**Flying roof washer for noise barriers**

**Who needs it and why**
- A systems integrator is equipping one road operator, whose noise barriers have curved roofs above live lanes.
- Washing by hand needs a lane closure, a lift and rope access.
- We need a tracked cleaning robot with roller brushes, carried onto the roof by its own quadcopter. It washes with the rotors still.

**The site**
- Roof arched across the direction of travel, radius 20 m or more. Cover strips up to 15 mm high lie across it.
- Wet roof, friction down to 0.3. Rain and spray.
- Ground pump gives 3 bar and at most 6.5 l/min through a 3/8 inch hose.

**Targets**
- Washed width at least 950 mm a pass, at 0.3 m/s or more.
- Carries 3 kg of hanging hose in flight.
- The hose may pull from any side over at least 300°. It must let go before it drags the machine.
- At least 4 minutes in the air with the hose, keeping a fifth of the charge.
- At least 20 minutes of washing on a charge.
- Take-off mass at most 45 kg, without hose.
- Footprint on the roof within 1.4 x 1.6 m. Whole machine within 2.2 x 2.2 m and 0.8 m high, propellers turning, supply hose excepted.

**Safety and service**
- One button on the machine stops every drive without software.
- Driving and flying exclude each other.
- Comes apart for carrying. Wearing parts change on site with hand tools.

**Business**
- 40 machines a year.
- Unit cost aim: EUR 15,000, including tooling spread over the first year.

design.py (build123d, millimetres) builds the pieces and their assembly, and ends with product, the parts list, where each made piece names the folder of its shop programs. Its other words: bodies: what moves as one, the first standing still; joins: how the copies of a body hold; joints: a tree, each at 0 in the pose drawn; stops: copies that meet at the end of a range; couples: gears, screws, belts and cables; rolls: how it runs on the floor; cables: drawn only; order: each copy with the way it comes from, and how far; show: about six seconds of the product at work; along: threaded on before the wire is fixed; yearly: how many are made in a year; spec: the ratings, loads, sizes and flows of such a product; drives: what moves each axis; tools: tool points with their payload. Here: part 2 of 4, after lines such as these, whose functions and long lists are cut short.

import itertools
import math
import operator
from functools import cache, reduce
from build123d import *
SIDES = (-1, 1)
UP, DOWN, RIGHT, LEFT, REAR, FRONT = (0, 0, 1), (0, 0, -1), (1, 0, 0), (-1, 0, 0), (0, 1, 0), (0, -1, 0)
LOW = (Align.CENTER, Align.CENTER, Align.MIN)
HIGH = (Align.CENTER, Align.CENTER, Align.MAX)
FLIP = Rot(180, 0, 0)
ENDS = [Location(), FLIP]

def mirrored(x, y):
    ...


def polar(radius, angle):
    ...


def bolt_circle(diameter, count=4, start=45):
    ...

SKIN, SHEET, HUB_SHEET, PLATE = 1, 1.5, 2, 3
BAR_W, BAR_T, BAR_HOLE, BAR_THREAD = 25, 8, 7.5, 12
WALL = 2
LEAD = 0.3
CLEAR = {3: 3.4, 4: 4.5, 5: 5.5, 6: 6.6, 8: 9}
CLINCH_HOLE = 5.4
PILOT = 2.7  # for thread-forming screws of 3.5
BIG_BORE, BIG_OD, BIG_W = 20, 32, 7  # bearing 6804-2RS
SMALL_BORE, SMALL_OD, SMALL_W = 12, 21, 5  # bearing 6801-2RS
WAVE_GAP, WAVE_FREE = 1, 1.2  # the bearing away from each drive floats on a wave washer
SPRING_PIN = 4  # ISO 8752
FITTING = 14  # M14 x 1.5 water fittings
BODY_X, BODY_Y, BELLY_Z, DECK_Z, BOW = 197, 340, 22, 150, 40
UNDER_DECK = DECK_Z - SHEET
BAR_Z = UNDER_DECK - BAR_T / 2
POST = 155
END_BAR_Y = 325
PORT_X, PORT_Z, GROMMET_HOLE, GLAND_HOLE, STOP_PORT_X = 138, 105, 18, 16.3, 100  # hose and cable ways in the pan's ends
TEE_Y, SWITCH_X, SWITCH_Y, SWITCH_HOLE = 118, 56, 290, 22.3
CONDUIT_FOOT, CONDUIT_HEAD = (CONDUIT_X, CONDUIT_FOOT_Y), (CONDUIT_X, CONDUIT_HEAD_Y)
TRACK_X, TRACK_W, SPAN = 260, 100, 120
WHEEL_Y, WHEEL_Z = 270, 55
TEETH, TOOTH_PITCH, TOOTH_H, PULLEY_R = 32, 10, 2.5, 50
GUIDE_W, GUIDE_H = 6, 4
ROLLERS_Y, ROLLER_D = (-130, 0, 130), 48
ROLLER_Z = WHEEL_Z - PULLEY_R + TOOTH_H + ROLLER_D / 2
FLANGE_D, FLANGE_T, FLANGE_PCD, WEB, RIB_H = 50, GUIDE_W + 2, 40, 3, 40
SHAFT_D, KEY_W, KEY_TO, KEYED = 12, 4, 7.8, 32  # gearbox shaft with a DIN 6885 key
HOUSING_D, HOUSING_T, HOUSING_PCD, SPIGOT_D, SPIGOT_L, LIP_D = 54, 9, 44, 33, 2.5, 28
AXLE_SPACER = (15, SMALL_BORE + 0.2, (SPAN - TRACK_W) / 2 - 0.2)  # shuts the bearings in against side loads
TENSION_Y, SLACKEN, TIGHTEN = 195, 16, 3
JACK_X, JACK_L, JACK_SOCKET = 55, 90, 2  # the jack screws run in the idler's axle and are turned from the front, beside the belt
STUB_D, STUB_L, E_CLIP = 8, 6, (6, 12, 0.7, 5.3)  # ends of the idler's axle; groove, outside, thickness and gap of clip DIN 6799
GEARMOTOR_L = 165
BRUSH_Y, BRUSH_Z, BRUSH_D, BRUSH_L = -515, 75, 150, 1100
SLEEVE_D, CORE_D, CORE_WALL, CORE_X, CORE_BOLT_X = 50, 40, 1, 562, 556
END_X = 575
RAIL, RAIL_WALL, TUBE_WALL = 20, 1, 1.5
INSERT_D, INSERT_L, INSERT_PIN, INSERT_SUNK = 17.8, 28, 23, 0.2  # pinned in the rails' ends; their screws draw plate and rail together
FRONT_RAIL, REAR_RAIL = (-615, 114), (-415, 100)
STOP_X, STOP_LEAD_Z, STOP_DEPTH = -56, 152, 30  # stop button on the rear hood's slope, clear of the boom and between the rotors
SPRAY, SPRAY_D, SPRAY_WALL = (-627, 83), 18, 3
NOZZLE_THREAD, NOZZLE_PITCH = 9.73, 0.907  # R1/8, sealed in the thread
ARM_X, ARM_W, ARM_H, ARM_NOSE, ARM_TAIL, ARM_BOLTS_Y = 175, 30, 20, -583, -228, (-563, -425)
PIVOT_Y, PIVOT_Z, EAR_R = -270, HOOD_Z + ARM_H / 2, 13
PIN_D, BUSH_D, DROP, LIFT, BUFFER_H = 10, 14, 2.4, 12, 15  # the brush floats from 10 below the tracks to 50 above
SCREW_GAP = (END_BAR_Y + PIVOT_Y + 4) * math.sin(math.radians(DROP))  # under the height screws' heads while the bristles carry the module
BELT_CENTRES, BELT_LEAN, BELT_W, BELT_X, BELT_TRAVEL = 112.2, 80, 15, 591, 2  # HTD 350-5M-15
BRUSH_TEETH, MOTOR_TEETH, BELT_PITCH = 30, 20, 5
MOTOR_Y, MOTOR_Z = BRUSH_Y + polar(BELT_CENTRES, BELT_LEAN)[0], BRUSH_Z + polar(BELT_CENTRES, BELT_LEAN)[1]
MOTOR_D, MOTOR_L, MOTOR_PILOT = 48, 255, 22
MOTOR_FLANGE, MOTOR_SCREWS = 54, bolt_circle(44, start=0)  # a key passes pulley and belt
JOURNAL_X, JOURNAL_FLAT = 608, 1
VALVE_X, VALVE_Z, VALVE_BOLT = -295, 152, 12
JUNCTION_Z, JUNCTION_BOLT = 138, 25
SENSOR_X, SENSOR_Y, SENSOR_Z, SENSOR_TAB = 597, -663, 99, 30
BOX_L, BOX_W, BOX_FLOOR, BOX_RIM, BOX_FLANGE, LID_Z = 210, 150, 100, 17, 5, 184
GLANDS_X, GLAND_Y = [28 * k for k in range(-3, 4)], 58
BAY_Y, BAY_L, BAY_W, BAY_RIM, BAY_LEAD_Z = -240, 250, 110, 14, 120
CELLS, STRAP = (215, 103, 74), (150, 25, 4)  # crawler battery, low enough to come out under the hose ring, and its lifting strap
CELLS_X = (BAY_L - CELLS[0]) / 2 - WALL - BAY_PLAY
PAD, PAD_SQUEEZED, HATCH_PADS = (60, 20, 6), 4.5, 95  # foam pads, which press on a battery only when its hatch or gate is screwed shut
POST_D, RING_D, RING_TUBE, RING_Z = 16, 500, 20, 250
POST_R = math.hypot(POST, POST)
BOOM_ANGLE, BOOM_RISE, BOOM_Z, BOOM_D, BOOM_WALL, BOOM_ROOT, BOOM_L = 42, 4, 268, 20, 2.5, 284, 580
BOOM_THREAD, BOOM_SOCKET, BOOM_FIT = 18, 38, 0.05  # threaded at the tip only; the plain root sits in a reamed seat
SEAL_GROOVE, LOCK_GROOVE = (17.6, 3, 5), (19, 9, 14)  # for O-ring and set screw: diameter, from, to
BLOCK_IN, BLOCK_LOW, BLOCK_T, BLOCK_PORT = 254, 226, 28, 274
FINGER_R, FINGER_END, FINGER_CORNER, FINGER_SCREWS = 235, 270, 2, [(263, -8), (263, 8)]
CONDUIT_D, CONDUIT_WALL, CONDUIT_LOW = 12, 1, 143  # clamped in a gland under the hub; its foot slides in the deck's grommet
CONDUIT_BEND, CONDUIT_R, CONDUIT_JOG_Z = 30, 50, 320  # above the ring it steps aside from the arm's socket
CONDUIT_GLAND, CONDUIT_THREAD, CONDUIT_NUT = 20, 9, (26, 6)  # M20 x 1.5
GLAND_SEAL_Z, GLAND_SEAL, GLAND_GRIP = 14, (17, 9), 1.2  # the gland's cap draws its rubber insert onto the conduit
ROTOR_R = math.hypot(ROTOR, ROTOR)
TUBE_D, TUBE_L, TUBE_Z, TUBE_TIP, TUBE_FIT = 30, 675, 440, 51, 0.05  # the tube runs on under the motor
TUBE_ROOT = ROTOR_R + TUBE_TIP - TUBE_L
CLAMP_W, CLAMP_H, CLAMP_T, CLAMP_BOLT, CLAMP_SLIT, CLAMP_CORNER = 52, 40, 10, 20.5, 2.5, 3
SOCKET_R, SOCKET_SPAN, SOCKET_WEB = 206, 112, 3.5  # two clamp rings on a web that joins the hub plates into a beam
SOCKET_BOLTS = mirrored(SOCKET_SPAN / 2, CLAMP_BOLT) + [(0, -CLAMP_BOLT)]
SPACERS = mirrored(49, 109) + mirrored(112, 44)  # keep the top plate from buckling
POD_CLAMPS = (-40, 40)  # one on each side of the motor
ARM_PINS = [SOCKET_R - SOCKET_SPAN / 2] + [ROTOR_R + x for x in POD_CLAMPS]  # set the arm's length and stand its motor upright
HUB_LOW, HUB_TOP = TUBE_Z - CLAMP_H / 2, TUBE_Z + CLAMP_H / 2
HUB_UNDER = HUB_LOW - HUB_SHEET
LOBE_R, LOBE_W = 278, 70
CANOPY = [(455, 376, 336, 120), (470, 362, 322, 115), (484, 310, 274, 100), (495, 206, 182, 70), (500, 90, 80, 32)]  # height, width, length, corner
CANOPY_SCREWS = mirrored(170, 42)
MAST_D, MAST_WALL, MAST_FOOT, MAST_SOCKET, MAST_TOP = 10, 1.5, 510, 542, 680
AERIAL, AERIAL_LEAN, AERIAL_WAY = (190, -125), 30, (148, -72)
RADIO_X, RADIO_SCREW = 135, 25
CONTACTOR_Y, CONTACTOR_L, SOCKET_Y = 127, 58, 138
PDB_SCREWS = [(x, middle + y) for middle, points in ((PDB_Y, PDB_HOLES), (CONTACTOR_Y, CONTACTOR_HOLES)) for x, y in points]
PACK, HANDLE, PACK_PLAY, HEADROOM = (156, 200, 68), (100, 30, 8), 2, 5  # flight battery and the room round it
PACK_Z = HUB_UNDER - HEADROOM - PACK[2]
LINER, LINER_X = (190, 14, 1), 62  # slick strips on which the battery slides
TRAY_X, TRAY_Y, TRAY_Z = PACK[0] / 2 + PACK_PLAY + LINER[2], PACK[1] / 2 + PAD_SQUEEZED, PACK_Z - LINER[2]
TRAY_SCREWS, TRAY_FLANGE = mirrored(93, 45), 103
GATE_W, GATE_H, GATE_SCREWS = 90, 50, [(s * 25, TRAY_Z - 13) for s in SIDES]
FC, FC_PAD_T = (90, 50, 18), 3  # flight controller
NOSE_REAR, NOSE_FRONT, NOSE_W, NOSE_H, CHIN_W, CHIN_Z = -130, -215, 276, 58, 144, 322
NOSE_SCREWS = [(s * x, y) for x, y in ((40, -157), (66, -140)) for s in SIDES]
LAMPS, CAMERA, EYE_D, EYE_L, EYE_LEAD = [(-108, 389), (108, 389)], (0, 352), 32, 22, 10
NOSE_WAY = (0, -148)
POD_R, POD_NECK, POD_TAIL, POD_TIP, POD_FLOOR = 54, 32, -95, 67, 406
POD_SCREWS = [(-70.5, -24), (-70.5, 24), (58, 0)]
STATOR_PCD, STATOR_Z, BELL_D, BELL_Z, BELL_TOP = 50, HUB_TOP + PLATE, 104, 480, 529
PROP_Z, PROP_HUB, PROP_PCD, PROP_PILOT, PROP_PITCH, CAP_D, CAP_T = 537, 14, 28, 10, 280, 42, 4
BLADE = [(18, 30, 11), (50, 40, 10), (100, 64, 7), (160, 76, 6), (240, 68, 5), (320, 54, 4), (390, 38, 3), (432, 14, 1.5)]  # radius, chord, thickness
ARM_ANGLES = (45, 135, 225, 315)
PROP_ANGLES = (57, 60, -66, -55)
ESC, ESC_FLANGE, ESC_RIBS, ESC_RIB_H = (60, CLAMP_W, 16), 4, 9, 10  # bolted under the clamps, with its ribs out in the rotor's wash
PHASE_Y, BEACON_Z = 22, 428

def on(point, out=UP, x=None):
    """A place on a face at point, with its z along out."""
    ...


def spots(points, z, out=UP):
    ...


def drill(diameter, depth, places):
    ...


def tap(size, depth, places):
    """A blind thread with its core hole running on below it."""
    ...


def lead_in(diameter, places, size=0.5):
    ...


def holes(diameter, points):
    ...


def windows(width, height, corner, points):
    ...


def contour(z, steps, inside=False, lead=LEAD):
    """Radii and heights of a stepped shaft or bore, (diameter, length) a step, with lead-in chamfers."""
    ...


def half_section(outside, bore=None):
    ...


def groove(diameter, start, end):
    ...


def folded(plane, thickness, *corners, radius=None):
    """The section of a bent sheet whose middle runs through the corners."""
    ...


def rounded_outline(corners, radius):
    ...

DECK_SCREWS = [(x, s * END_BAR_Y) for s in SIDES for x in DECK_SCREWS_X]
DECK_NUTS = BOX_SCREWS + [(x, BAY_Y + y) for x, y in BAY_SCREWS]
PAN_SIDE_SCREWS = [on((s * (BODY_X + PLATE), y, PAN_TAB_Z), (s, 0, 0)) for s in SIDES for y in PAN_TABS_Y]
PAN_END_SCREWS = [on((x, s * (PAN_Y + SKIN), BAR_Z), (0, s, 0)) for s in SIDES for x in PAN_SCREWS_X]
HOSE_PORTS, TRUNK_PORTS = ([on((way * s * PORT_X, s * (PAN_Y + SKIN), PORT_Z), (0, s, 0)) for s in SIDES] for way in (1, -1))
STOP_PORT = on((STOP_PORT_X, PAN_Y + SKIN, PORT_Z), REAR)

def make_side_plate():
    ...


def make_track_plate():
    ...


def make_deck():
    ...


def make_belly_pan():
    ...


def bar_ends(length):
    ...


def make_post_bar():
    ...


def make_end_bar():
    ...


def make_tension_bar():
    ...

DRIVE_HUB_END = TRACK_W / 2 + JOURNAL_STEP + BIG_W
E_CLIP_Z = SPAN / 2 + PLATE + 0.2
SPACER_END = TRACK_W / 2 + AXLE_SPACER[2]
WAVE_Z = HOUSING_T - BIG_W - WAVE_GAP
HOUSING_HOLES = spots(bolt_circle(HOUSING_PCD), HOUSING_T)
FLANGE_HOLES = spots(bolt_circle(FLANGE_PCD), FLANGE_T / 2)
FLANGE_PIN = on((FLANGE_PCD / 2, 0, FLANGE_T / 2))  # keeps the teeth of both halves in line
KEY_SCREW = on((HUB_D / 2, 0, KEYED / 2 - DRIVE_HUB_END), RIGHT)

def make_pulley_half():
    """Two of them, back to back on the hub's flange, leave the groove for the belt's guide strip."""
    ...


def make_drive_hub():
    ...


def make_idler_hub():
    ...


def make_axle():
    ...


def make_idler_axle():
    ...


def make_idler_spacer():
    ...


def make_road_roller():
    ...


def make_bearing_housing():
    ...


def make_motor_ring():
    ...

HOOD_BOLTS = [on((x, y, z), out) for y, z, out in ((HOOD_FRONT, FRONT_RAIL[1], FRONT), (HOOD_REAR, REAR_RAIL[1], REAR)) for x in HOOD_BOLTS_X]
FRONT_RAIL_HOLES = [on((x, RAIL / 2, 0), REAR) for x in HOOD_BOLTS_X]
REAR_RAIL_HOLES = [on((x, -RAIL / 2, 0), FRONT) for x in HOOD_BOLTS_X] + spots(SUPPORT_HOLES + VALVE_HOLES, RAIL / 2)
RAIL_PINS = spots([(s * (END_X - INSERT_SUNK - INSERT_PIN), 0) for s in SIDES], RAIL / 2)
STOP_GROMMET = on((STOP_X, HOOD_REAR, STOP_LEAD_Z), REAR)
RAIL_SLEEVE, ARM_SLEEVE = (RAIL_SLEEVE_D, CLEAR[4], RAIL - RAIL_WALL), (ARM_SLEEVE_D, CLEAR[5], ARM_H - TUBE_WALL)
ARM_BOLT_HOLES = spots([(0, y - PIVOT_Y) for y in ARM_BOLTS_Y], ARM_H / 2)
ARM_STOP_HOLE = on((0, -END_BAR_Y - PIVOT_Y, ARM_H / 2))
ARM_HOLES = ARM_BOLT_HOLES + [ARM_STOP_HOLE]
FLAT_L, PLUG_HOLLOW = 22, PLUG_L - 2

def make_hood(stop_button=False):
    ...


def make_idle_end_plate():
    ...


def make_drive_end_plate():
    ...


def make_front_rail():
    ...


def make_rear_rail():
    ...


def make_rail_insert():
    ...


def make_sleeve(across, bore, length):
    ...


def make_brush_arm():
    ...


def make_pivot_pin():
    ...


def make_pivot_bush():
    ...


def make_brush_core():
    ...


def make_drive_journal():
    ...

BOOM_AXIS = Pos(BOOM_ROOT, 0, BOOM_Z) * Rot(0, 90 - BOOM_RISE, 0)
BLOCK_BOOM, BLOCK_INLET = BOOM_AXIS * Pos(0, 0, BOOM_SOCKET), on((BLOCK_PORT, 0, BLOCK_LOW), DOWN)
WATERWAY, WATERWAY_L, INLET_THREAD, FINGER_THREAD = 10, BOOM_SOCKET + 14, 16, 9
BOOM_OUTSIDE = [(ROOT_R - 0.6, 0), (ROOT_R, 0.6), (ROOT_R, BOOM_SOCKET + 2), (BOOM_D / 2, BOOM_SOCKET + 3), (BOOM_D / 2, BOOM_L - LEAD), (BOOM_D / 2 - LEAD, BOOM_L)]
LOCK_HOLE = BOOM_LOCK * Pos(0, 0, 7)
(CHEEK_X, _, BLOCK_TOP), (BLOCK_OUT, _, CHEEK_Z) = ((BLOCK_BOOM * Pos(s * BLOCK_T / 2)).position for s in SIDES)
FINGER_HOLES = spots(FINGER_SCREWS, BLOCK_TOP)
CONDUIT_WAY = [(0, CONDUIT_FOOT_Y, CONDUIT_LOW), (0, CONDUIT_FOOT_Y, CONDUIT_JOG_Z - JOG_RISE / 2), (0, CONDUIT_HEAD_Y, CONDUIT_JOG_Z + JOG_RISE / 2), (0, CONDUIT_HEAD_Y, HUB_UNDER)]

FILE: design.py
@cache
def make_boom_block():
    with BuildPart() as part:
        with BuildSketch(Plane.XZ):
            corners = [(BLOCK_IN, BLOCK_LOW), (BLOCK_PORT + 14, BLOCK_LOW), (BLOCK_OUT, CHEEK_Z), (CHEEK_X, BLOCK_TOP), (BLOCK_IN, BLOCK_TOP)]
            rounded_outline(corners, 2)
            holes(RING_TUBE, [(RING_D / 2, RING_Z)])
        extrude(amount=BLOCK_T / 2, both=True)
        drill(BOOM_D, BOOM_SOCKET, [BLOCK_BOOM])
        lead_in(BOOM_D, [BLOCK_BOOM])
        drill(4, BOOM_D / 2, [LOCK_HOLE])
        tap(4, FINGER_THREAD, FINGER_HOLES)
        drill(WATERWAY, WATERWAY_L, [BLOCK_BOOM])
        for across, depth in ((BOOM_D - 0.3, BOOM_SOCKET), (WATERWAY, WATERWAY_L)):
            with Locations(BLOCK_BOOM * Pos(0, 0, -depth)):
                Cone(0, across / 2, 0.3 * across, align=HIGH, mode=Mode.SUBTRACT)
        tap(FITTING, INLET_THREAD, [BLOCK_INLET])
        drill(WATERWAY - 2, BOOM_Z - BLOCK_LOW, [BLOCK_INLET])
    return part.part


@cache
def make_stop_finger():
    with BuildPart() as part:
        with BuildSketch():
            with Locations(((FINGER_R + FINGER_END) / 2, 0)):
                RectangleRounded(FINGER_END - FINGER_R, BLOCK_T, FINGER_CORNER)
            holes(CLEAR[4], FINGER_SCREWS)
        extrude(amount=PLATE)
    return part.part


@cache
def make_boom():
    with BuildPart() as part:
        revolve(half_section(BOOM_OUTSIDE, [(BOOM_D / 2 - BOOM_WALL, 0), (BOOM_D / 2 - BOOM_WALL, BOOM_L)]), Axis.Z)
        groove(*SEAL_GROOVE)
        groove(*LOCK_GROOVE)
    return part.part


@cache
def make_conduit():
    with BuildPart() as part:
        with BuildLine() as middle:
            FilletPolyline(*CONDUIT_WAY, radius=CONDUIT_R)
        with BuildSketch(Plane(CONDUIT_WAY[0])):
            Circle(CONDUIT_D / 2)
            Circle(CONDUIT_D / 2 - CONDUIT_WALL, mode=Mode.SUBTRACT)
        sweep(path=middle.line)
        chamfer(part.faces().filter_by(Plane.XY).edges(), LEAD)
    return part.part


# ---------------------------------------------------------------- hub and pods
CLAMP_HOLES = [on((0, s * CLAMP_BOLT, CLAMP_H / 2)) for s in SIDES]
SOCKETS = [Rot(0, 0, a) * Pos(SOCKET_R, 0, TUBE_Z) * end for a, end in zip(ARM_ANGLES, 2 * ENDS)]  # left and right lie opposite ways up
HUB_BOLTS = [tuple((socket * Pos(x, y)).position)[:2] for socket in SOCKETS for x, y in SOCKET_BOLTS]
SOCKET_HOLES = spots(SOCKET_BOLTS, CLAMP_H / 2)
CLAMP_PIN, SOCKET_PIN = Pos(0, 0, CLAMP_H / 2), Pos(ARM_PINS[0] - SOCKET_R, 0, CLAMP_H / 2)
HUB_PINS = [polar(ARM_PINS[0], a) for a in ARM_ANGLES]
POD_BOLTS = [(x, s * CLAMP_BOLT) for x in POD_CLAMPS for s in SIDES]
GATE_HOLES = [on((x, TRAY_Y, z), REAR) for x, z in GATE_SCREWS]
AERIALS = [(s * AERIAL[0], AERIAL[1]) for s in SIDES]
HUB_WAYS, HUB_WAY_D = [(s * AERIAL_WAY[0], AERIAL_WAY[1]) for s in SIDES], 12
RADIO_SCREWS = [(s * RADIO_X, y) for s in SIDES for y in (-RADIO_SCREW, RADIO_SCREW)]


def lobes():
    RectangleRounded(2 * LOBE_R, LOBE_W, 10, rotation=ARM_ANGLES[0])
    RectangleRounded(2 * LOBE_R, LOBE_W, 10, rotation=ARM_ANGLES[1])


@cache
def make_hub_floor():
    with BuildPart() as part:
        with BuildSketch():
            RectangleRounded(*CANOPY[0][1:])
            lobes()
            for x, y in AERIALS:
                SlotCenterPoint((0.85 * x, y), (x, y), 28)
            holes(CLINCH_HOLE, HUB_BOLTS + TRAY_SCREWS)
            holes(CLEAR[8], mirrored(POST, POST))
            holes(CLEAR[6], AERIALS)
            holes(CLEAR[4], CANOPY_SCREWS + NOSE_SCREWS + SPACERS)
            holes(CLEAR[3], PDB_SCREWS + RADIO_SCREWS + HUB_PINS)
            holes(HUB_WAY_D, HUB_WAYS)
            holes(CONDUIT_GLAND + 0.3, [CONDUIT_HEAD])
            windows(40, 18, 6, [NOSE_WAY, (0, SOCKET_Y)])
        extrude(amount=HUB_SHEET)
    return part.part


@cache
def make_hub_top():
    with BuildPart() as part:
        with BuildSketch():
            RectangleRounded(240, 240, 10)
            lobes()
            holes(CLEAR[4], HUB_BOLTS + SPACERS)
            holes(SPRING_PIN + 2, HUB_PINS)
            windows(100, 56, 12, [(0, s * 70) for s in SIDES])
            windows(44, 90, 12, [(s * 82, 0) for s in SIDES])
        extrude(amount=HUB_SHEET)
    return part.part


@cache
def make_arm_clamp():
    with BuildPart() as part:
        with BuildSketch(Plane.YZ):
            RectangleRounded(CLAMP_W, CLAMP_H, CLAMP_CORNER)
            Circle(TUBE_D / 2, mode=Mode.SUBTRACT)
            with Locations((CLAMP_W / 2, 0)):
                Rectangle(CLAMP_W, CLAMP_SLIT, mode=Mode.SUBTRACT)
        extrude(amount=CLAMP_T / 2, both=True)
        lead_in(TUBE_D, [on((s * CLAMP_T / 2, 0, 0), (s, 0, 0)) for s in SIDES])
        drill(CLEAR[4], CLAMP_H, CLAMP_HOLES)
        drill(SPRING_PIN, CLAMP_H, [CLAMP_PIN])
    return part.part


@cache
def make_arm_socket():
    end, ring, side, web = (SOCKET_SPAN + CLAMP_T) / 2, (SOCKET_SPAN - CLAMP_T) / 2, CLAMP_W / 2, SOCKET_WEB - CLAMP_W / 2
    half, radii = [(end, -side), (end, side), (ring, side), (ring, web), (12, web), (5, -TUBE_D / 2 - 0.6)], [2, 2, 1, 7, 7, 2]
    with BuildPart() as part:
        with BuildSketch():
            rounded_outline(half + [(-x, y) for x, y in reversed(half)], radii + radii[::-1])
        extrude(amount=CLAMP_H / 2, both=True)
        drill(TUBE_D, 2 * end, [on((end, 0, 0), RIGHT)])
        lead_in(TUBE_D, [on((end, 0, 0), RIGHT)])
        with Locations((0, side / 2, 0)):
            Box(2 * end, side, CLAMP_SLIT, mode=Mode.SUBTRACT)
        drill(CLEAR[4], CLAMP_H, SOCKET_HOLES)
        drill(SPRING_PIN, CLAMP_H, [SOCKET_PIN])
    return part.part


@cache
def make_arm_tube():
    """Its x points up; the leads leave through a slot under the motor."""
    bore = TUBE_D / 2 - TUBE_WALL
    with BuildPart() as part:
        revolve(half_section(contour(0, [(TUBE_D - TUBE_FIT, TUBE_L)], lead=0.7), [(bore, 0), (bore, TUBE_L)]), Axis.Z)
        drill(SPRING_PIN, TUBE_D, [on((TUBE_D / 2, 0, r - TUBE_ROOT), RIGHT) for r in ARM_PINS])
        with BuildSketch(Plane.YZ):
            with Locations((0, TUBE_L - TUBE_TIP)):
                RectangleRounded(20, 36, 5)
        extrude(amount=-TUBE_D, mode=Mode.SUBTRACT)
    return part.part


def dome(inset):
    """The canopy's crown, lofted through its rows."""
    with BuildPart() as part:
        for k, (z, width, length, corner) in enumerate(CANOPY):
            with BuildSketch(Plane.XY.offset(z - inset * min(k, 2) / 2)):
                RectangleRounded(width - 2 * inset, length - 2 * inset, corner - inset)
        loft()
        extrude(part.faces().sort_by(Axis.Z)[0], amount=CANOPY[0][0] - HUB_LOW)
    return part.part


@cache
def make_canopy():
    crown = CANOPY[-1][0]
    with BuildPart() as part:
        add(dome(0))
        add(dome(WALL), mode=Mode.SUBTRACT)
        with Locations((0, 0, crown - 1)):
            Cone(14, 10, MAST_SOCKET - crown + 1, align=LOW)
        drill(MAST_D + 0.3, MAST_SOCKET - MAST_FOOT, [Pos(0, 0, MAST_SOCKET)])
        drill(MAST_D - 2 * MAST_WALL, MAST_SOCKET - crown + WALL, [Pos(0, 0, MAST_SOCKET)])
        with BuildSketch(Plane.XY.offset(HUB_LOW)):
            for x, y in CANOPY_SCREWS:
                SlotCenterPoint((x + math.copysign(5.5, x), y), (x, y), 12)
        extrude(amount=14)
        drill(5, 9, spots(CANOPY_SCREWS, HUB_LOW, DOWN))
        with BuildSketch(Plane.XY.offset(HUB_LOW)):
            for angle in ARM_ANGLES[:2]:
                Rectangle(2 * LOBE_R, LOBE_W + 2, rotation=angle)
        extrude(amount=CLAMP_H + HUB_SHEET + 0.5, mode=Mode.SUBTRACT)
    return part.part


def nose_body(inset):
    """Brow and chin, each tapering to the front."""
    with BuildPart() as part:
        for width, low, high, corner in ((NOSE_W, HUB_UNDER - NOSE_H, HUB_UNDER, 16), (CHIN_W, CHIN_Z, HUB_UNDER - 16, 26)):
            for y, taper in ((NOSE_REAR, 0), (NOSE_FRONT + 30, 0), (NOSE_FRONT + 10, 1.5), (NOSE_FRONT + inset, 5)):
                with BuildSketch(Plane.XZ.offset(-y)):
                    with Locations((0, (low + high) / 2)):
                        RectangleRounded(width - 2 * (inset + taper), high - low - 2 * (inset + taper), corner - inset + taper / 2)
            loft(ruled=True)
    return part.part


@cache
def make_nose():
    eyes = [on((x, NOSE_FRONT, z), FRONT, RIGHT) for x, z in LAMPS + [CAMERA]]
    with BuildPart() as part:
        add(nose_body(0))
        add(nose_body(WALL), mode=Mode.SUBTRACT)
        with Locations(*eyes):
            Cylinder(EYE_D / 2 + WALL + 0.2, EYE_L + 3, align=HIGH)
        drill(EYE_D + 0.4, EYE_L, eyes)
        drill(CLEAR[4], EYE_L + 3, eyes)
        drill(8, EYE_L + 3, [eye * Pos(0, EYE_LEAD) for eye in eyes])
        with Locations(*spots(NOSE_SCREWS, HUB_UNDER)):
            Cylinder(4.5, 15, align=HIGH)
        drill(PILOT, 13, spots(NOSE_SCREWS, HUB_UNDER))
        with BuildSketch(Plane.XY.offset(HUB_UNDER)):
            with Locations(NOSE_WAY):
                RectangleRounded(40, 18, 6)
        extrude(amount=-WALL, mode=Mode.SUBTRACT)
    return part.part


@cache
def make_mast():
    with BuildPart() as part:
        Cylinder(MAST_D / 2, MAST_TOP - MAST_FOOT, align=LOW)
        Hole(MAST_D / 2 - MAST_WALL)
    return part.part


@cache
def make_controller_pad():
    with BuildPart() as part:
        with BuildSketch():
            RectangleRounded(FC[0] - 6, FC[1] - 6, 3)
        extrude(amount=FC_PAD_T)
    return part.part


@cache
def make_battery_tray():
    x, low, top, front, rear = TRAY_X + SHEET / 2, TRAY_Z - SHEET / 2, HUB_UNDER - SHEET / 2, -TRAY_Y - SHEET / 2, TRAY_Y - SHEET / 2
    with BuildPart() as part:
        section = folded(Plane.XZ.offset(PACK[1] / 2 - 1), SHEET, (-TRAY_FLANGE, top), (-x, top), (-x, low), (x, low), (x, top), (TRAY_FLANGE, top))
        extrude(section, amount=PACK[1] - 1, dir=REAR)
        extrude(folded(Plane.YZ, SHEET, (front, TRAY_Z + GATE_H / 2), (front, low), (rear, low), (rear, TRAY_Z - GATE_H / 2)), amount=GATE_W / 2, both=True)
        drill(CLEAR[4], SHEET, spots(TRAY_SCREWS, HUB_UNDER))
        drill(CLINCH_HOLE, SHEET, GATE_HOLES)
        with BuildSketch(Plane.XY.offset(TRAY_Z)):
            with GridLocations(1, 90, 1, 2):
                RectangleRounded(100, 66, 12)
        extrude(amount=-SHEET, mode=Mode.SUBTRACT)
        with BuildSketch(Plane.YZ):
            with Locations((0, (low + top) / 2)), GridLocations(90, 1, 2, 1):
                RectangleRounded(70, 36, 12)
        extrude(amount=TRAY_FLANGE, both=True, mode=Mode.SUBTRACT)
    return part.part


@cache
def make_battery_gate():
    with BuildPart() as part:
        with BuildSketch(Plane.XZ.offset(-TRAY_Y)):
            with Locations((0, TRAY_Z)):
                RectangleRounded(GATE_W, GATE_H, 5)
            holes(CLEAR[4], GATE_SCREWS)
        extrude(amount=-HUB_SHEET)
    return part.part


@cache
def make_tray_liner():
    with BuildPart() as part:
        with BuildSketch():
            RectangleRounded(LINER[0], LINER[1], 2)
        extrude(amount=LINER[2])
    return part.part


def pod_outline(z, inset):
    """A drop: round under the motor, with a neck along the arm and a tip for the beacon."""
    with BuildSketch(Plane.XY.offset(z)) as sketch:
        tail, neck, cheek, tip = POD_TAIL + inset, POD_NECK - inset, POD_R - inset, POD_TIP - inset
        half = [(tip, 20 - inset / 2), (29, cheek), (-30, cheek), (-66, neck), (tail, neck)]
        rounded_outline([(x, -y) for x, y in reversed(half)] + half, [r - inset / 2 for r in (8, 40, 50, 50, 14, 14, 50, 50, 40, 8)])
    return sketch.sketch


@cache
def make_motor_plate():
    with BuildPart() as part:
        extrude(pod_outline(0, 0), amount=PLATE)
        drill(CLEAR[4], PLATE, spots(bolt_circle(STATOR_PCD) + POD_SCREWS, PLATE))
        drill(CLINCH_HOLE, PLATE, spots(POD_BOLTS, PLATE))
        drill(24, PLATE, [Pos(0, 0, PLATE)])
        with BuildSketch():
            with Locations((0, PHASE_Y)):
                SlotOverall(20, 7)
        extrude(amount=PLATE, mode=Mode.SUBTRACT)
        drill(9, PLATE, spots([polar(42, s * a) for s in SIDES for a in (50, 70, 90, 110)], PLATE))  # the motor draws its air here
    return part.part


@cache
def make_pod_shell():
    with BuildPart() as part:
        loft([pod_outline(z, inset) for z, inset in ((POD_FLOOR, 5), (POD_FLOOR + 3, 1.5), (POD_FLOOR + 9, 0), (HUB_TOP, 0))], ruled=True)
        loft([pod_outline(z, inset) for z, inset in ((POD_FLOOR + WALL, 5.5), (POD_FLOOR + 4, 3.2), (POD_FLOOR + 9, WALL), (HUB_TOP, WALL))], ruled=True, mode=Mode.SUBTRACT)
        with BuildSketch(Plane.XY.offset(HUB_TOP)):
            for x, y in POD_SCREWS:
                SlotCenterPoint((x + 2 * (y == 0), y + math.copysign(1.5, y) * (y != 0)), (x, y), 9)
        extrude(amount=-13)
        drill(PILOT, 12, spots(POD_SCREWS, HUB_TOP))
        with BuildSketch(Plane.YZ.offset(POD_TAIL)):
            with Locations((0, HUB_TOP)):
                SlotCenterToCenter(CLAMP_H, TUBE_D + 1, rotation=90)
        extrude(amount=WALL + 1, mode=Mode.SUBTRACT)
        drill(14.3, WALL, [on((POD_TIP, 0, BEACON_Z), RIGHT)])
        with BuildSketch(Plane.XY.offset(POD_FLOOR)):
            RectangleRounded(ESC[0] + 2, ESC[1] + 2, 4)
            with Locations(*[(0, s * y) for s in SIDES for y in (32, 39)]):
                SlotOverall(44, 4)  # vents
        extrude(amount=WALL, mode=Mode.SUBTRACT)
    return part.part


PROP_CAP = contour(0, [(CAP_D, CAP_T)])
PROP_CAP_BORE = contour(0, [(PROP_PILOT + 0.2, CAP_T)], inside=True)
PROP_HOLES = spots(bolt_circle(PROP_PCD), CAP_T)


@cache
def make_prop_cap():
    with BuildPart() as part:
        revolve(half_section(PROP_CAP, PROP_CAP_BORE), Axis.Z)
        drill(CLEAR[4], CAP_T, PROP_HOLES)
    return part.part


# ---------------------------------------------------------------- standard parts
SOCKET_HEADS = {4: (7, 4, 3), 5: (8.5, 5, 4), 8: (13, 8, 6)}  # across, high, key
BUTTON_HEADS = {3: (5.7, 1.65, 2), 4: (7.6, 2.2, 2.5), 5: (9.5, 2.75, 3), 6: (10.5, 3.3, 4), 8: (14, 4.4, 5)}


def hexagon(across_flats, z, height, mode=Mode.ADD):
    with BuildSketch(Plane.XY.offset(z)) as sketch:
        RegularPolygon(across_flats / 2, 6, major_radius=False)
    extrude(sketch.sketch, amount=height, mode=mode)


def stack(z, *steps):
    """Cylinders on top of each other from z up, (diameter, length) each."""
    for diameter, length in steps:
        with Locations((0, 0, z)):
            Cylinder(diameter / 2, length, align=LOW)
        z += length


@cache
def make_socket_screw(size, length):
    across, high, key = SOCKET_HEADS[size]
    with BuildPart() as part:
        stack(-length, (size, length), (across, high))
        hexagon(key, high, -high / 2, Mode.SUBTRACT)
    return part.part


@cache
def make_button_screw(size, length):
    across, high, key = BUTTON_HEADS[size]
    with BuildPart() as part:
        revolve(half_section([(size / 2, -length), (size / 2, 0), (across / 2, 0), (across / 2, 0.3 * high), (0.27 * across, high)]), Axis.Z)
        hexagon(key, high, -0.6 * high, Mode.SUBTRACT)
    return part.part


@cache
def make_tapping_screw():
    with BuildPart() as part:
        revolve(half_section([(0.35, -13), (1.75, -10.2), (1.75, 0), (3.3, 0), (3.3, 1.7), (2.25, 2.9)]), Axis.Z)
    return part.part


@cache
def make_hexagon_bolt():
    with BuildPart() as part:
        stack(-50, (5, 50))
        hexagon(8, 0, 3.5)
    return part.part


@cache
def make_set_screw(size, length):
    with BuildPart() as part:
        stack(-length, (size, length))
        hexagon(size / 2, 0, -0.6 * size, Mode.SUBTRACT)
    return part.part


@cache
def make_thumb_screw():  # drawn without its knurl and retaining washer
    with BuildPart() as part:
        stack(-12, (4, 12), (8, 3), (14, 4))
    return part.part


@cache
def make_spring_pin(length):  # drawn without its slit
    with BuildPart() as part:
        revolve(half_section(contour(-length, [(SPRING_PIN, length)]), [(1.2, -length), (1.2, 0)]), Axis.Z)
    return part.part


@cache
def make_clip(bore, outside, thickness, gap):
    with BuildPart() as part:
        stack(0, (outside, thickness))
        Hole(bore / 2)
        with Locations((outside / 2, 0, 0)):
            Box(outside, gap, thickness, align=LOW, mode=Mode.SUBTRACT)
    return part.part


@cache
def make_wave_washer():  # drawn with one bow for its three waves
    outside, bore, thickness = BIG_OD - 0.5, LIP_D - 1.5, 0.3
    with BuildPart() as part:
        with BuildSketch(Plane.XZ):
            with BuildLine() as middle:
                SagittaArc((-BIG_OD / 2, thickness / 2), (BIG_OD / 2, thickness / 2), WAVE_FREE - thickness)
            trace(middle.line, line_width=thickness)
        extrude(amount=BIG_OD / 2, both=True)
        Cylinder(outside / 2, BIG_W, mode=Mode.INTERSECT)
        Hole(bore / 2)
    return part.part


@cache
def make_boom_seal():
    with BuildPart() as part:
        Torus(9.5, 0.75)
    return part.part


@cache
def make_nut(size, across_flats, height, collar=0.0):
    with BuildPart() as part:
        hexagon(across_flats, 0, height)
        if collar:
            stack(height, (0.93 * across_flats, collar))
        Hole(size / 2)
    return part.part


@cache
def make_ring_part(bore, z, *steps):
    """Washers, clinch nuts, inserts, tubes and grommets."""
    with BuildPart() as part:
        stack(z, *steps)
        Hole(bore / 2)
    return part.part


@cache
def make_bearing_ring(bore, outside, width):
    with BuildPart() as part:
        revolve(half_section(contour(0, [(outside, width)]), contour(0, [(bore, width)], inside=True)), Axis.Z)
    return part.part


@cache
def make_hub_spacer():
    with BuildPart() as part:
        hexagon(7, 0, CLAMP_H)
        drill(4, 12, [FLIP, Pos(0, 0, CLAMP_H)])
    return part.part


@cache
def make_buffer():
    with BuildPart() as part:
        Cone(8.5, 10, BUFFER_H, align=HIGH)
    return part.part


@cache
def make_gland():
    with BuildPart() as part:
        stack(-8, (16, 8), (15.2, 5.5), (21.2, 14), (16, 5.5))
        hexagon(19, 0, 3.5)
        Hole(5)
    return part.part


@cache
def make_conduit_gland():
    with BuildPart() as part:
        stack(-CONDUIT_THREAD, (CONDUIT_GLAND, CONDUIT_THREAD), (19, 6), (26, 15), (20, 6))
        hexagon(24, 0, 4)
        Hole(CONDUIT_D / 2 + 0.6)
        drill(*GLAND_SEAL, [FLIP * Pos(0, 0, -GLAND_SEAL_Z)])
    return part.part


@cache
def make_tube_cap():
    with BuildPart() as part:
        Box(ARM_W, ARM_H, 2.5, align=LOW)
        Box(ARM_W - 2 * TUBE_WALL, ARM_H - 2 * TUBE_WALL, 10, align=HIGH)
    return part.part


# ---------------------------------------------------------------- bought drives
def round_the_track(count):
    """Even steps along the belt's pitch line, each with x pointing out of the loop."""
    wrap, places = TEETH * TOOTH_PITCH / 2, []
    half = 2 * WHEEL_Y + wrap
    for k in range(count // 2):
        run = k * 2 * half / count
        place = Location((WHEEL_Y - run, 0), 90) if run <= 2 * WHEEL_Y else Location((-WHEEL_Y, 0), 90 + 180 * (run - 2 * WHEEL_Y) / wrap)
        places += [place, Rot(0, 0, 180) * place]
    return places


@cache
def make_track_belt():
    teeth = 4 * WHEEL_Y // TOOTH_PITCH + TEETH
    with BuildPart() as part:
        with BuildSketch(Plane.YZ.offset(-TRACK_W / 2)):
            SlotCenterToCenter(2 * WHEEL_Y, 2 * WHEEL_Z)
            SlotCenterToCenter(2 * WHEEL_Y, 2 * PULLEY_R, mode=Mode.SUBTRACT)
            with Locations(*round_the_track(teeth)):
                Polygon((PULLEY_R - TOOTH_H, -1.75), (PULLEY_R + 0.3, -2.75), (PULLEY_R + 0.3, 2.75), (PULLEY_R - TOOTH_H, 1.75), align=None)
            with Locations(*round_the_track(teeth // 5)), Locations((WHEEL_Z, 0)):
                Rectangle(3, 3, mode=Mode.SUBTRACT)  # drain grooves
        extrude(amount=TRACK_W)
        with BuildSketch(Plane.YZ.offset(-GUIDE_W / 2)):
            SlotCenterToCenter(2 * WHEEL_Y, 2 * PULLEY_R + 1)
            SlotCenterToCenter(2 * WHEEL_Y, 2 * (PULLEY_R - GUIDE_H), mode=Mode.SUBTRACT)
        extrude(amount=GUIDE_W)
    return part.part


@cache
def make_track_gearmotor():
    with BuildPart() as part:
        stack(-GEARMOTOR_L, (54, 33), (50, 70), (54, 62), (BIG_OD - 0.05, PLATE + HOUSING_T - BIG_W))
        drill(27, 1, [Pos(0, 0, PLATE + HOUSING_T - BIG_W)])
        drill(SHAFT_D + 0.1, 31, [Pos(0, 0, 5)])
        drill(4, 11, spots(bolt_circle(HOUSING_PCD), 0))
    return part.part


@cache
def make_track_motor_shaft():
    with BuildPart() as part:
        stack(-25, (SHAFT_D, 60))
        with Locations((SHAFT_D / 2 - 0.5, 0, 20)):
            Box(KEY_W, KEY_W, 22)
    return part.part


@cache
def make_brush_gearmotor():
    with BuildPart() as part:
        stack(-MOTOR_L, (MOTOR_D, MOTOR_L - 48), (MOTOR_D - 2, 2), (MOTOR_D, 34), (MOTOR_FLANGE, 12), (MOTOR_PILOT, 2))
        drill(10.1, 28, [Pos(0, 0, 2)])
        drill(4, 10, spots(MOTOR_SCREWS, 0))
    return part.part


@cache
def make_brush_motor_shaft():
    with BuildPart() as part:
        stack(-25, (10, 25 + JOURNAL_X - END_X))
        with Locations((0, 10 - JOURNAL_FLAT, JOURNAL_X - END_X)):
            Box(10, 10, FLAT_L, align=HIGH, mode=Mode.SUBTRACT)
    return part.part


def pulley_radius(teeth):
    return teeth * BELT_PITCH / (2 * math.pi) - 0.57


SET_SCREW_Z = BELT_W / 2 + 5.5


@cache
def make_belt_pulley(teeth, bore):
    radius = pulley_radius(teeth)
    with BuildPart() as part:
        with BuildSketch():
            Circle(radius)
            with PolarLocations(radius - 0.6, teeth):
                Circle(1.55, mode=Mode.SUBTRACT)
        extrude(amount=BELT_W / 2 + 0.5, both=True)
        stack(-BELT_W / 2 - 1.5, (2 * radius + 5, 1))
        stack(BELT_W / 2 + 0.5, (2 * radius + 5, 1), (24, 8))
        Hole(bore / 2)
        drill(4, 12, [on((0, 12, SET_SCREW_Z), REAR)])
    return part.part


@cache
def make_brush_belt():  # drawn without its teeth
    large, small = pulley_radius(BRUSH_TEETH), pulley_radius(MOTOR_TEETH)
    lean = 90 - math.degrees(math.asin((large - small) / BELT_CENTRES))
    with BuildPart() as part:
        with BuildSketch():
            for back, mode in ((1.7, Mode.ADD), (0, Mode.SUBTRACT)):
                a, b = polar(large + back, lean), polar(small + back, lean)
                Circle(large + back, mode=mode)
                with Locations((BELT_CENTRES, 0)):
                    Circle(small + back, mode=mode)
                Polygon((a[0], -a[1]), (BELT_CENTRES + b[0], -b[1]), (BELT_CENTRES + b[0], b[1]), a, align=None, mode=mode)
        extrude(amount=BELT_W / 2, both=True)
    return part.part


@cache
def make_bristle_sleeve():  # tufts drawn as solid blades
    rings, tufts = 20, 12
    step = BRUSH_L / rings
    with BuildPart() as part:
        Cylinder(SLEEVE_D / 2, 2 * CORE_X)
        Hole(CORE_D / 2 + 0.1)
        drill(CLEAR[5], SLEEVE_D, [on((0, SLEEVE_D / 2, s * CORE_BOLT_X), REAR) for s in SIDES])
        with BuildSketch(*[Plane.XY.rotated((0, 0, 10 * k)).offset(k * step - BRUSH_L / 2 + 1) for k in range(rings)]):
            Circle(SLEEVE_D / 2 + 12)
            with PolarLocations(0, tufts):
                Polygon((SLEEVE_D / 2, -4), polar(BRUSH_D / 2, -11), polar(BRUSH_D / 2, 11), (SLEEVE_D / 2, 4), align=None)
            Circle(SLEEVE_D / 2 - 2, mode=Mode.SUBTRACT)
        extrude(amount=step - 2)
    return part.part


@cache
def make_rotor_stator():
    base, height = BELL_Z - STATOR_Z - 1, BELL_TOP - BELL_Z
    with BuildPart() as part:
        stack(0, (72, 6), (BELL_D - 4, base - 6), (36, height - 12))
        with BuildSketch(Plane.XY.offset(base + 4)):
            Circle(32)
            with PolarLocations(38, 18):
                Rectangle(16, 8)
        extrude(amount=height - 20)
        drill(15.1, height - 2, [Pos(0, 0, base + height - 12)])
        drill(4, 10, spots(bolt_circle(STATOR_PCD), 0, DOWN))
    return part.part


@cache
def make_rotor_bell():
    height, pad = BELL_TOP - BELL_Z, PROP_Z - BELL_Z
    with BuildPart() as part:
        revolve(half_section([(BELL_D / 2, 0), (BELL_D / 2, height - 6), (BELL_D / 2 - 5, height - 1), (24, height + 1), (22, pad)]), Axis.Z)
        drill(BELL_D - 10, height - 8, [FLIP])
        with BuildSketch(Plane.XY.offset(height - 8)):
            with PolarLocations(35.5, 8):
                RectangleRounded(16, 17, 5)
        extrude(amount=10, mode=Mode.SUBTRACT)
        stack(-10, (15, height + 2))
        stack(height - 13, (24, 5))
        stack(pad, (PROP_PILOT, PROP_HUB + CAP_T - 1))
        drill(4, 10, spots(bolt_circle(PROP_PCD), pad))
    return part.part

@cache
def make_propeller(hand):
    with BuildPart() as blade:
        for radius, chord, thickness in BLADE:
            twist = math.degrees(math.atan(PROP_PITCH / (2 * math.pi * radius))) * min((radius - BLADE[0][0]) / 82, 1) ** 2
            with BuildSketch(Plane.YZ.offset(radius)):
                Ellipse(chord / 2, thickness / 2, rotation=twist)
        loft()
    with BuildPart() as part:
        with PolarLocations(0, 2):
            add(blade.part)
        Cylinder(26, PROP_HUB)
        Hole(PROP_PILOT / 2 + 0.05)
        drill(4.2, PROP_HUB, spots(bolt_circle(PROP_PCD), PROP_HUB / 2))
        if hand < 0:
            mirror(about=Plane.XZ, mode=Mode.REPLACE)
    return part.part


# ---------------------------------------------------------------- bought electrics and water fittings
@cache
def make_case(size, corner, thread=0, screws=()):
    """A potted or closed unit that stands on z = 0, with tapped holes in its base."""
    with BuildPart() as part:
        with BuildSketch():
            RectangleRounded(size[0], size[1], corner)
        extrude(amount=size[2])
        chamfer(part.faces().sort_by(Axis.Z)[-1].edges(), 1)
        if thread:
            drill(thread, 8, spots(screws, 0, DOWN))
    return part.part


@cache
def make_crawler_battery():
    with BuildPart() as part:
        add(make_case(CELLS, 5))
        x, z = STRAP[0] / 2, CELLS[2] + STRAP[2] - SHEET / 2
        extrude(folded(Plane.XZ, SHEET, (-x, CELLS[2] - 1), (10 - x, z), (x - 10, z), (x, CELLS[2] - 1)), amount=STRAP[1] / 2, both=True)
    return part.part


@cache
def make_flight_battery():
    width, reach, bar = HANDLE
    with BuildPart() as part:
        with BuildSketch(Plane.XY.offset((PACK[2] - bar) / 2)):
            with Locations((0, PACK[1] / 2)):
                RectangleRounded(width, 2 * reach, 12)
                RectangleRounded(width - 12, 2 * reach - 12, 6, mode=Mode.SUBTRACT)
        extrude(amount=bar)
        add(make_case(PACK, 5))
    return part.part


@cache
def make_speed_controller():
    """It hangs from z = 0 by its flange."""
    with BuildPart() as part:
        with BuildSketch():
            RectangleRounded(2 * POD_CLAMPS[1] + 12, ESC[1], 3)
            holes(CLEAR[4], POD_BOLTS)
        extrude(amount=-ESC_FLANGE)
        with BuildSketch():
            RectangleRounded(ESC[0], ESC[1], 3)
        extrude(amount=-ESC[2])
        with Locations((0, 0, -ESC[2])), GridLocations(1, 5.5, 1, ESC_RIBS):
            Box(ESC[0], 1.5, ESC_RIB_H, align=HIGH)
    return part.part


@cache
def make_main_switch():
    with BuildPart() as part:
        stack(-40, (22, 40), (29, 6), (18, 6))
        with Locations((0, 0, 12)):
            Box(28, 8, 12, align=LOW)
    return part.part


@cache
def make_stop_button():
    with BuildPart() as part:
        stack(-STOP_DEPTH, (22, STOP_DEPTH), (29, 6), (18, 6), (40, 10))
        fillet(part.faces().sort_by(Axis.Z)[-1].edges(), 6)
    return part.part


@cache
def make_charging_socket():
    with BuildPart() as part:
        stack(-25, (22, 25), (29, 3), (25, 9))
    return part.part


@cache
def make_edge_sensor():
    with BuildPart() as part:
        stack(-54, (10, 4), (12, 62), (8, 4))
    return part.part


@cache
def make_eye(lens):
    """Headlamp or camera: a barrel behind a bezel, with one screw in its back."""
    with BuildPart() as part:
        stack(-EYE_L, (EYE_D, EYE_L + 0.5), (40, 4), (lens, 4))
        fillet(part.faces().sort_by(Axis.Z)[-1].edges(), 3)
        drill(4, 9, [FLIP * Pos(0, 0, EYE_L)])
    return part.part


@cache
def make_beacon():
    with BuildPart() as part:
        stack(-12, (14, 12), (24, 10))
        fillet(part.faces().sort_by(Axis.Z)[-1].edges(), 8)
    return part.part


@cache
def make_aerial():
    with BuildPart() as part:
        stack(-9, (6, 9), (15, 8))
        with Locations((0, 0, 10)):
            Sphere(8.5)
            Cone(8, 7, 52, rotation=(0, AERIAL_LEAN, 0), align=LOW)
    return part.part


@cache
def make_satellite_puck():
    with BuildPart() as part:
        stack(-16, (16, 16), (70, 18))
        fillet(part.faces().sort_by(Axis.Z)[-1].edges(), 10)
        drill(MAST_D + 0.1, 16, [Location()])
    return part.part


@cache
def make_valve():
    port = VALVE_Z - REAR_RAIL[1] - RAIL / 2
    with BuildPart() as part:
        Box(40, 24, port + 14, align=LOW)
        stack(port + 14, (34, 32), (12, 4))
        with Locations(on((0, 12, port - 16), REAR)):
            Cylinder(9, 14, align=LOW)
        drill(13.16, 11, [on((-20, 0, port), LEFT)])
        drill(4, 12, spots([(s * VALVE_BOLT, 0) for s in SIDES], 0, DOWN))
    return part.part


FILTER_L = 136


@cache
def make_filter():
    with BuildPart() as part:
        stack(-10, (13.16, 10), (20, 8), (38, FILTER_L - 24), (18, 16))
        hexagon(22, 0, 8)
        Hole(4)
    return part.part


@cache
def make_nozzle():
    with BuildPart() as part:
        stack(-6, (NOZZLE_THREAD, 12), (8, 5))
        hexagon(11, 0, 6)
        Hole(0.6)
    return part.part


ELBOW_H, ELBOW_REACH = 16, 22


@cache
def make_elbow():
    with BuildPart() as part:
        stack(-13, (FITTING, 13), (16, ELBOW_H + 8))
        hexagon(17, 0, 6)
        with Locations(on((0, 0, ELBOW_H), RIGHT)):
            Cylinder(7.5, ELBOW_REACH, align=LOW)
        drill(8, ELBOW_H + 17, [FLIP * Pos(0, 0, 13)])
        drill(7, ELBOW_REACH, [on((ELBOW_REACH, 0, ELBOW_H), RIGHT)])
    return part.part


@cache
def make_plug():
    with BuildPart() as part:
        stack(-12, (FITTING, 12), (19, 3))
        hexagon(6, 3, -5, Mode.SUBTRACT)
    return part.part


TEE_DROP, TEE_REACH, TEE_RISE = 22, 32, 24


@cache
def make_tee():
    with BuildPart() as part:
        stack(-TEE_DROP - 10, (20, TEE_DROP + 10), (16, TEE_RISE))
        hexagon(22, 0, -5)
        with Locations((0, 0, -TEE_DROP)):
            Cylinder(8.5, 2 * TEE_REACH, rotation=(0, 90, 0))
        drill(8, TEE_RISE + TEE_DROP + 4, [Pos(0, 0, TEE_RISE)])
        drill(7, 2 * TEE_REACH, [on((TEE_REACH, 0, -TEE_DROP), RIGHT)])
    return part.part


COUPLING_L = 92


@cache
def make_coupling():
    with BuildPart() as part:
        stack(-18, (25, 28), (28, 40), (22, 26), (17, COUPLING_L - 76))
        drill(BOOM_D, 18, [Location()])
        Hole(4.75)
    return part.part


# ---------------------------------------------------------------- places
def placed(piece, *levels):
    """A copy of the piece for each way of taking one place from every level."""
    return [reduce(operator.mul, chain) * piece for chain in itertools.product(*levels)]


def up(z):
    return [Pos(0, 0, z)]


def wheel(side, y, z):
    return on((side * TRACK_X, y, z), (side, 0, 0), REAR)


AXLE_SPOTS = [(-WHEEL_Y, WHEEL_Z)] + [(y, ROLLER_Z) for y in ROLLERS_Y]
DRIVES = [wheel(s, WHEEL_Y, WHEEL_Z) for s in SIDES]
IDLERS = [wheel(s, *AXLE_SPOTS[0]) for s in SIDES]
ROLLERS = [wheel(s, *spot) for s in SIDES for spot in AXLE_SPOTS[1:]]
AXLES = [wheel(s, *spot) for s in SIDES for spot in AXLE_SPOTS]
TENSION_BARS = [Pos(s * TRACK_X, e * TENSION_Y, WHEEL_Z) * Rot(90, 0, 0) for s in SIDES for e in SIDES]
JACKS = [on((s * TRACK_X + e * JACK_X, JACK_SOCKET - BAR_T / 2 - TENSION_Y, WHEEL_Z), FRONT, RIGHT) for s in SIDES for e in SIDES]
MODULES = [Location(), Rot(0, 0, 180)]
POST_BARS = [Pos(0, s * POST, BAR_Z) for s in SIDES]
END_BARS = [m * Pos(0, -END_BAR_Y, BAR_Z) for m in MODULES]
BRUSH = [on((0, BRUSH_Y, BRUSH_Z), RIGHT, REAR)]
BRUSH_HOUSINGS = [m * BRUSH[0] * end * Pos(0, 0, END_X) * FLIP * Rot(0, 0, 45) for m in MODULES for end in ENDS]
TRACK_HOUSINGS = [drive * Pos(0, 0, SPAN / 2) * FLIP for drive in DRIVES]
BRUSH_BEARINGS = [Pos(0, 0, END_X - HOUSING_T + WAVE_GAP), FLIP * Pos(0, 0, END_X - HOUSING_T)]
MOTOR = [on((END_X, MOTOR_Y, MOTOR_Z), RIGHT, REAR) * Rot(0, 0, BELT_LEAN)]
RAILS = [Pos(0, *FRONT_RAIL), Pos(0, *REAR_RAIL)]
RAIL_ENDS = [on((s * END_X, 0, 0), (s, 0, 0), REAR) for s in SIDES]
BRUSH_ARMS = [Pos(s * ARM_X, PIVOT_Y, PIVOT_Z) for s in SIDES]
PIVOTS = [on((s * BODY_X, PIVOT_Y, PIVOT_Z), (-s, 0, 0)) for s in SIDES]
ARM_ENDS = [on((0, ARM_NOSE - PIVOT_Y, 0), FRONT, RIGHT), on((0, ARM_TAIL - PIVOT_Y, 0), REAR, RIGHT)]
SENSORS = [Pos(s * SENSOR_X, SENSOR_Y, SENSOR_Z) for s in SIDES]
CORE_BOLTS = [on((0, SLEEVE_D / 2, s * CORE_BOLT_X), REAR, (0, 0, 1)) * Rot(0, 0, 30) for s in SIDES]
CORE_ENDS = [Location(), Rot(0, 180, 0)]
RAIL_TOP = REAR_RAIL[1] + RAIL / 2
SPRAY_INLET = on((-END_X - PLATE, *SPRAY), LEFT, (0, REAR_RAIL[0] - SPRAY[0], VALVE_Z - SPRAY[1]))
POSTS = [Rot(0, 0, a) * Pos(POST_R, 0, 0) for a in ARM_ANGLES]
HOSE_POSTS = POSTS[:2] + POSTS[3:]  # the ring stops before the hose reaches the front left post
CONDUIT_PORT = on((*CONDUIT_HEAD, HUB_UNDER), DOWN, REAR)
BOOM = [Rot(0, 0, BOOM_ANGLE)]
BOOM_TIP = BOOM[0] * BOOM_AXIS * Pos(0, 0, BOOM_L + COUPLING_L)
BOOM_ELBOW = on((*polar(BLOCK_PORT, BOOM_ANGLE), BLOCK_LOW), DOWN, REAR)
ARMS = [Rot(0, 0, a) for a in ARM_ANGLES]
PODS = [arm * Pos(ROTOR_R, 0, 0) for arm in ARMS]
PROPS = [Pos(pod.position) * Rot(0, 0, a) for pod, a in zip(PODS, PROP_ANGLES)]
EYES = [on((x, NOSE_FRONT, z), FRONT, RIGHT) for x, z in LAMPS + [CAMERA]]
AERIAL_FEET = [on((x, y, HUB_LOW), UP, (x, 0, 0)) for x, y in AERIALS]
SWITCHES = spots([(s * SWITCH_X, SWITCH_Y) for s in SIDES], DECK_Z)
GLANDS = spots([(x, GLAND_Y) for x in GLANDS_X], BOX_FLOOR, DOWN)
LINERS = [on((s * LINER_X, 0, TRAY_Z), UP, REAR) for s in SIDES] + [on((s * TRAY_X, 0, PACK_Z + 9), (-s, 0, 0), REAR) for s in SIDES]
PADS = [on((CELLS_X + s * HATCH_PADS, BAY_Y, DECK_Z + BOX_FLANGE), DOWN, REAR) for s in SIDES] + [on((0, s * TRAY_Y, PACK_Z + 13), (0, -s, 0), RIGHT) for s in SIDES]
FC_Z = HUB_TOP + HUB_SHEET + FC_PAD_T
RADIO, JUNCTION, RECEIVER = (36, 66, 16), (76, 30, 22), (46, 26, 12)
RADIO_HOLES = tuple((0, s * RADIO_SCREW) for s in SIDES)
JUNCTION_HOLES = tuple((s * JUNCTION_BOLT, 0) for s in SIDES)

if __name__ == "__main__":
    clinch_nut, lock_nut_4, lock_nut_5 = make_ring_part(4, -0.9, (CLINCH_HOLE, 0.9), (7.9, 2)), make_nut(4, 7, 3.2, 1.8), make_nut(5, 8, 4.7, 1.5)
    grommet = make_ring_part(12, -SHEET - 1.5, (21, 1.5), (GROMMET_HOLE, SHEET), (24, 2))
    big_inner, big_outer = make_bearing_ring(BIG_BORE, 23.8, BIG_W), make_bearing_ring(23.9, BIG_OD, BIG_W)
    small_inner, small_outer = make_bearing_ring(SMALL_BORE, 14.9, SMALL_W), make_bearing_ring(15, SMALL_OD, SMALL_W)
    assembly = Compound(children=[
        Pos(0, 0, UNDER_DECK) * make_deck(),  # Deck-1
        *placed(make_post_bar(), POST_BARS),  # Post bar
        *placed(make_end_bar(), END_BARS),  # End bar
        *placed(make_button_screw(4, 10), spots(DECK_SCREWS, DECK_Z)),  # Deck screw
        *placed(clinch_nut, spots(DECK_NUTS, UNDER_DECK, DOWN)),  # Deck nut
        *placed(make_side_plate(), [Pos(s * (BODY_X + PLATE / 2), 0, 0) for s in SIDES]),  # Side plate
        *placed(make_button_screw(4, 12), POST_BARS + [Pos(0, s * END_BAR_Y, BAR_Z) for s in SIDES], bar_ends(2 * (BODY_X + PLATE))),  # Bar screw
        Location() * make_belly_pan(),  # Belly pan-1
        *placed(clinch_nut, PAN_SIDE_SCREWS, [FLIP * Pos(0, 0, PLATE + SKIN)]),  # Pan nut
        *placed(make_button_screw(4, 8), PAN_SIDE_SCREWS + PAN_END_SCREWS),  # Pan screw
        *placed(grommet, HOSE_PORTS + spots([CONDUIT_FOOT], DECK_Z) + [STOP_PORT, MODULES[1] * STOP_GROMMET]),  # Grommet
        *placed(make_gland(), TRUNK_PORTS, [FLIP * Pos(0, 0, SKIN)]),  # Trunk gland
        *placed(make_nut(16, 20, 5), TRUNK_PORTS),  # Trunk gland nut
        *placed(make_buffer(), MODULES, spots([(s * ARM_X, ARM_TAIL - 3) for s in SIDES], DECK_Z, DOWN)),  # Buffer

        *placed(make_track_belt(), [Pos(s * TRACK_X, 0, WHEEL_Z) for s in SIDES]),  # Track belt
        *placed(make_track_plate(), [Pos(s * (TRACK_X + (SPAN + PLATE) / 2), 0, 0) for s in SIDES]),  # Track plate
        *placed(make_track_gearmotor(), DRIVES, up(-SPAN / 2 - PLATE)),  # Track gearmotor
        *placed(make_track_motor_shaft(), DRIVES, up(-SPAN / 2 - PLATE)),  # Track motor shaft
        *placed(make_motor_ring(), DRIVES, up(-SPAN / 2)),  # Motor ring
        *placed(make_button_screw(4, 20), DRIVES, up(-SPAN / 2), HOUSING_HOLES),  # Gearmotor screw
        *placed(make_drive_hub(), DRIVES),  # Drive hub
        *placed(make_set_screw(4, 6), DRIVES, [KEY_SCREW], up(0.5)),  # Key screw
        *placed(make_idler_hub(), IDLERS),  # Idler hub
        *placed(make_pulley_half(), DRIVES + IDLERS, ENDS, up(FLANGE_T / 2)),  # Pulley half
        *placed(make_spring_pin(FLANGE_T + 2 * WEB), DRIVES + IDLERS, [FLANGE_PIN], up(WEB)),  # Pulley pin
        *placed(make_socket_screw(4, 20), DRIVES + IDLERS, FLANGE_HOLES, up(WEB)),  # Pulley bolt
        *placed(lock_nut_4, DRIVES + IDLERS, FLANGE_HOLES, [FLIP * Pos(0, 0, FLANGE_T + WEB)]),  # Pulley nut
        *placed(big_inner, DRIVES, ENDS, up(DRIVE_HUB_END - BIG_W)),  # Large bearing inner
        *placed(big_outer, DRIVES, ENDS, up(DRIVE_HUB_END - BIG_W)),  # Large bearing outer
        *placed(make_bearing_housing(), TRACK_HOUSINGS + BRUSH_HOUSINGS),  # Bearing housing
        *placed(make_wave_washer(), TRACK_HOUSINGS + BRUSH_HOUSINGS[1::2], up(WAVE_Z)),  # Wave washer
        *placed(make_button_screw(4, 10), DRIVES, spots(bolt_circle(HOUSING_PCD), SPAN / 2 + PLATE)),  # Housing screw
        *placed(make_idler_axle(), IDLERS),  # Idler axle
        *placed(make_axle(), ROLLERS),  # Axle
        *placed(make_road_roller(), ROLLERS),  # Road roller
        *placed(small_inner, AXLES, ENDS, up(TRACK_W / 2 - SMALL_W)),  # Small bearing inner
        *placed(small_outer, AXLES, ENDS, up(TRACK_W / 2 - SMALL_W)),  # Small bearing outer
        *placed(make_idler_spacer(), IDLERS, ENDS, up(SPACER_END)),  # Idler spacer
        *placed(make_clip(*E_CLIP), IDLERS, ENDS, up(E_CLIP_Z)),  # Idler clip
        *placed(make_sleeve(*AXLE_SPACER), ROLLERS, ENDS, up(SPACER_END)),  # Axle spacer
        *placed(make_button_screw(6, 12), ROLLERS, ENDS, up(SPAN / 2 + PLATE)),  # Axle screw
        *placed(make_tension_bar(), TENSION_BARS),  # Tension bar
        *placed(make_button_screw(4, 12), TENSION_BARS, bar_ends(SPAN + 2 * PLATE)),  # Tension bar screw
        *placed(make_socket_screw(5, JACK_L), JACKS, up(JACK_L)),  # Jack screw

        MODULES[0] * make_hood(),  # Hood-1
        MODULES[1] * make_hood(stop_button=True),  # Rear hood-1
        *placed(make_front_rail(), MODULES, RAILS[:1]),  # Front rail
        *placed(make_rear_rail(), MODULES, RAILS[1:]),  # Rear rail
        *placed(make_sleeve(*RAIL_SLEEVE), MODULES, [rail * hole for rail, rail_holes in zip(RAILS, (FRONT_RAIL_HOLES, REAR_RAIL_HOLES)) for hole in rail_holes]),  # Rail sleeve
        *placed(make_rail_insert(), MODULES, RAILS, RAIL_ENDS, up(-INSERT_SUNK)),  # Rail insert
        *placed(make_spring_pin(RAIL), MODULES, RAILS, RAIL_PINS),  # Rail pin
        *placed(make_button_screw(6, 16), MODULES, RAILS, RAIL_ENDS, up(PLATE)),  # Rail screw
        *placed(make_button_screw(4, 30), MODULES, HOOD_BOLTS),  # Hood bolt
        *placed(lock_nut_4, MODULES, HOOD_BOLTS, [FLIP * Pos(0, 0, SKIN + RAIL)]),  # Hood nut
        *placed(make_idle_end_plate(), MODULES),  # Idle end plate
        *placed(make_drive_end_plate(), MODULES),  # Drive end plate
        *placed(make_brush_arm(), MODULES, BRUSH_ARMS),  # Brush arm
        *placed(make_sleeve(*ARM_SLEEVE), MODULES, BRUSH_ARMS, ARM_HOLES),  # Arm sleeve
        *placed(make_tube_cap(), MODULES, BRUSH_ARMS, ARM_ENDS),  # Arm cap
        *placed(make_button_screw(5, 30), MODULES, BRUSH_ARMS, ARM_BOLT_HOLES),  # Arm bolt
        *placed(lock_nut_5, MODULES, BRUSH_ARMS, ARM_BOLT_HOLES, [FLIP * Pos(0, 0, ARM_H + SKIN)]),  # Arm nut
        *placed(make_hexagon_bolt(), MODULES, spots([(s * ARM_X, -END_BAR_Y) for s in SIDES], DECK_Z + SCREW_GAP + 3.5, DOWN)),  # Height screw
        *placed(make_nut(5, 8, 4.7), MODULES, BRUSH_ARMS, [ARM_STOP_HOLE, ARM_STOP_HOLE * FLIP * Pos(0, 0, ARM_H)]),  # Height nut
        *placed(make_pivot_bush(), MODULES, PIVOTS, up(0.2)),  # Pivot bush
        *placed(make_pivot_pin(), MODULES, PIVOTS),  # Pivot pin
        *placed(make_button_screw(6, 12), MODULES, PIVOTS, [FLIP * Pos(0, 0, PLATE)]),  # Pivot screw
        *placed(make_brush_core(), MODULES, BRUSH),  # Brush core
        *placed(make_bristle_sleeve(), MODULES, BRUSH),  # Bristle sleeve
        *placed(make_drive_journal(), MODULES, BRUSH, CORE_ENDS[:1], up(CORE_X)),  # Drive journal
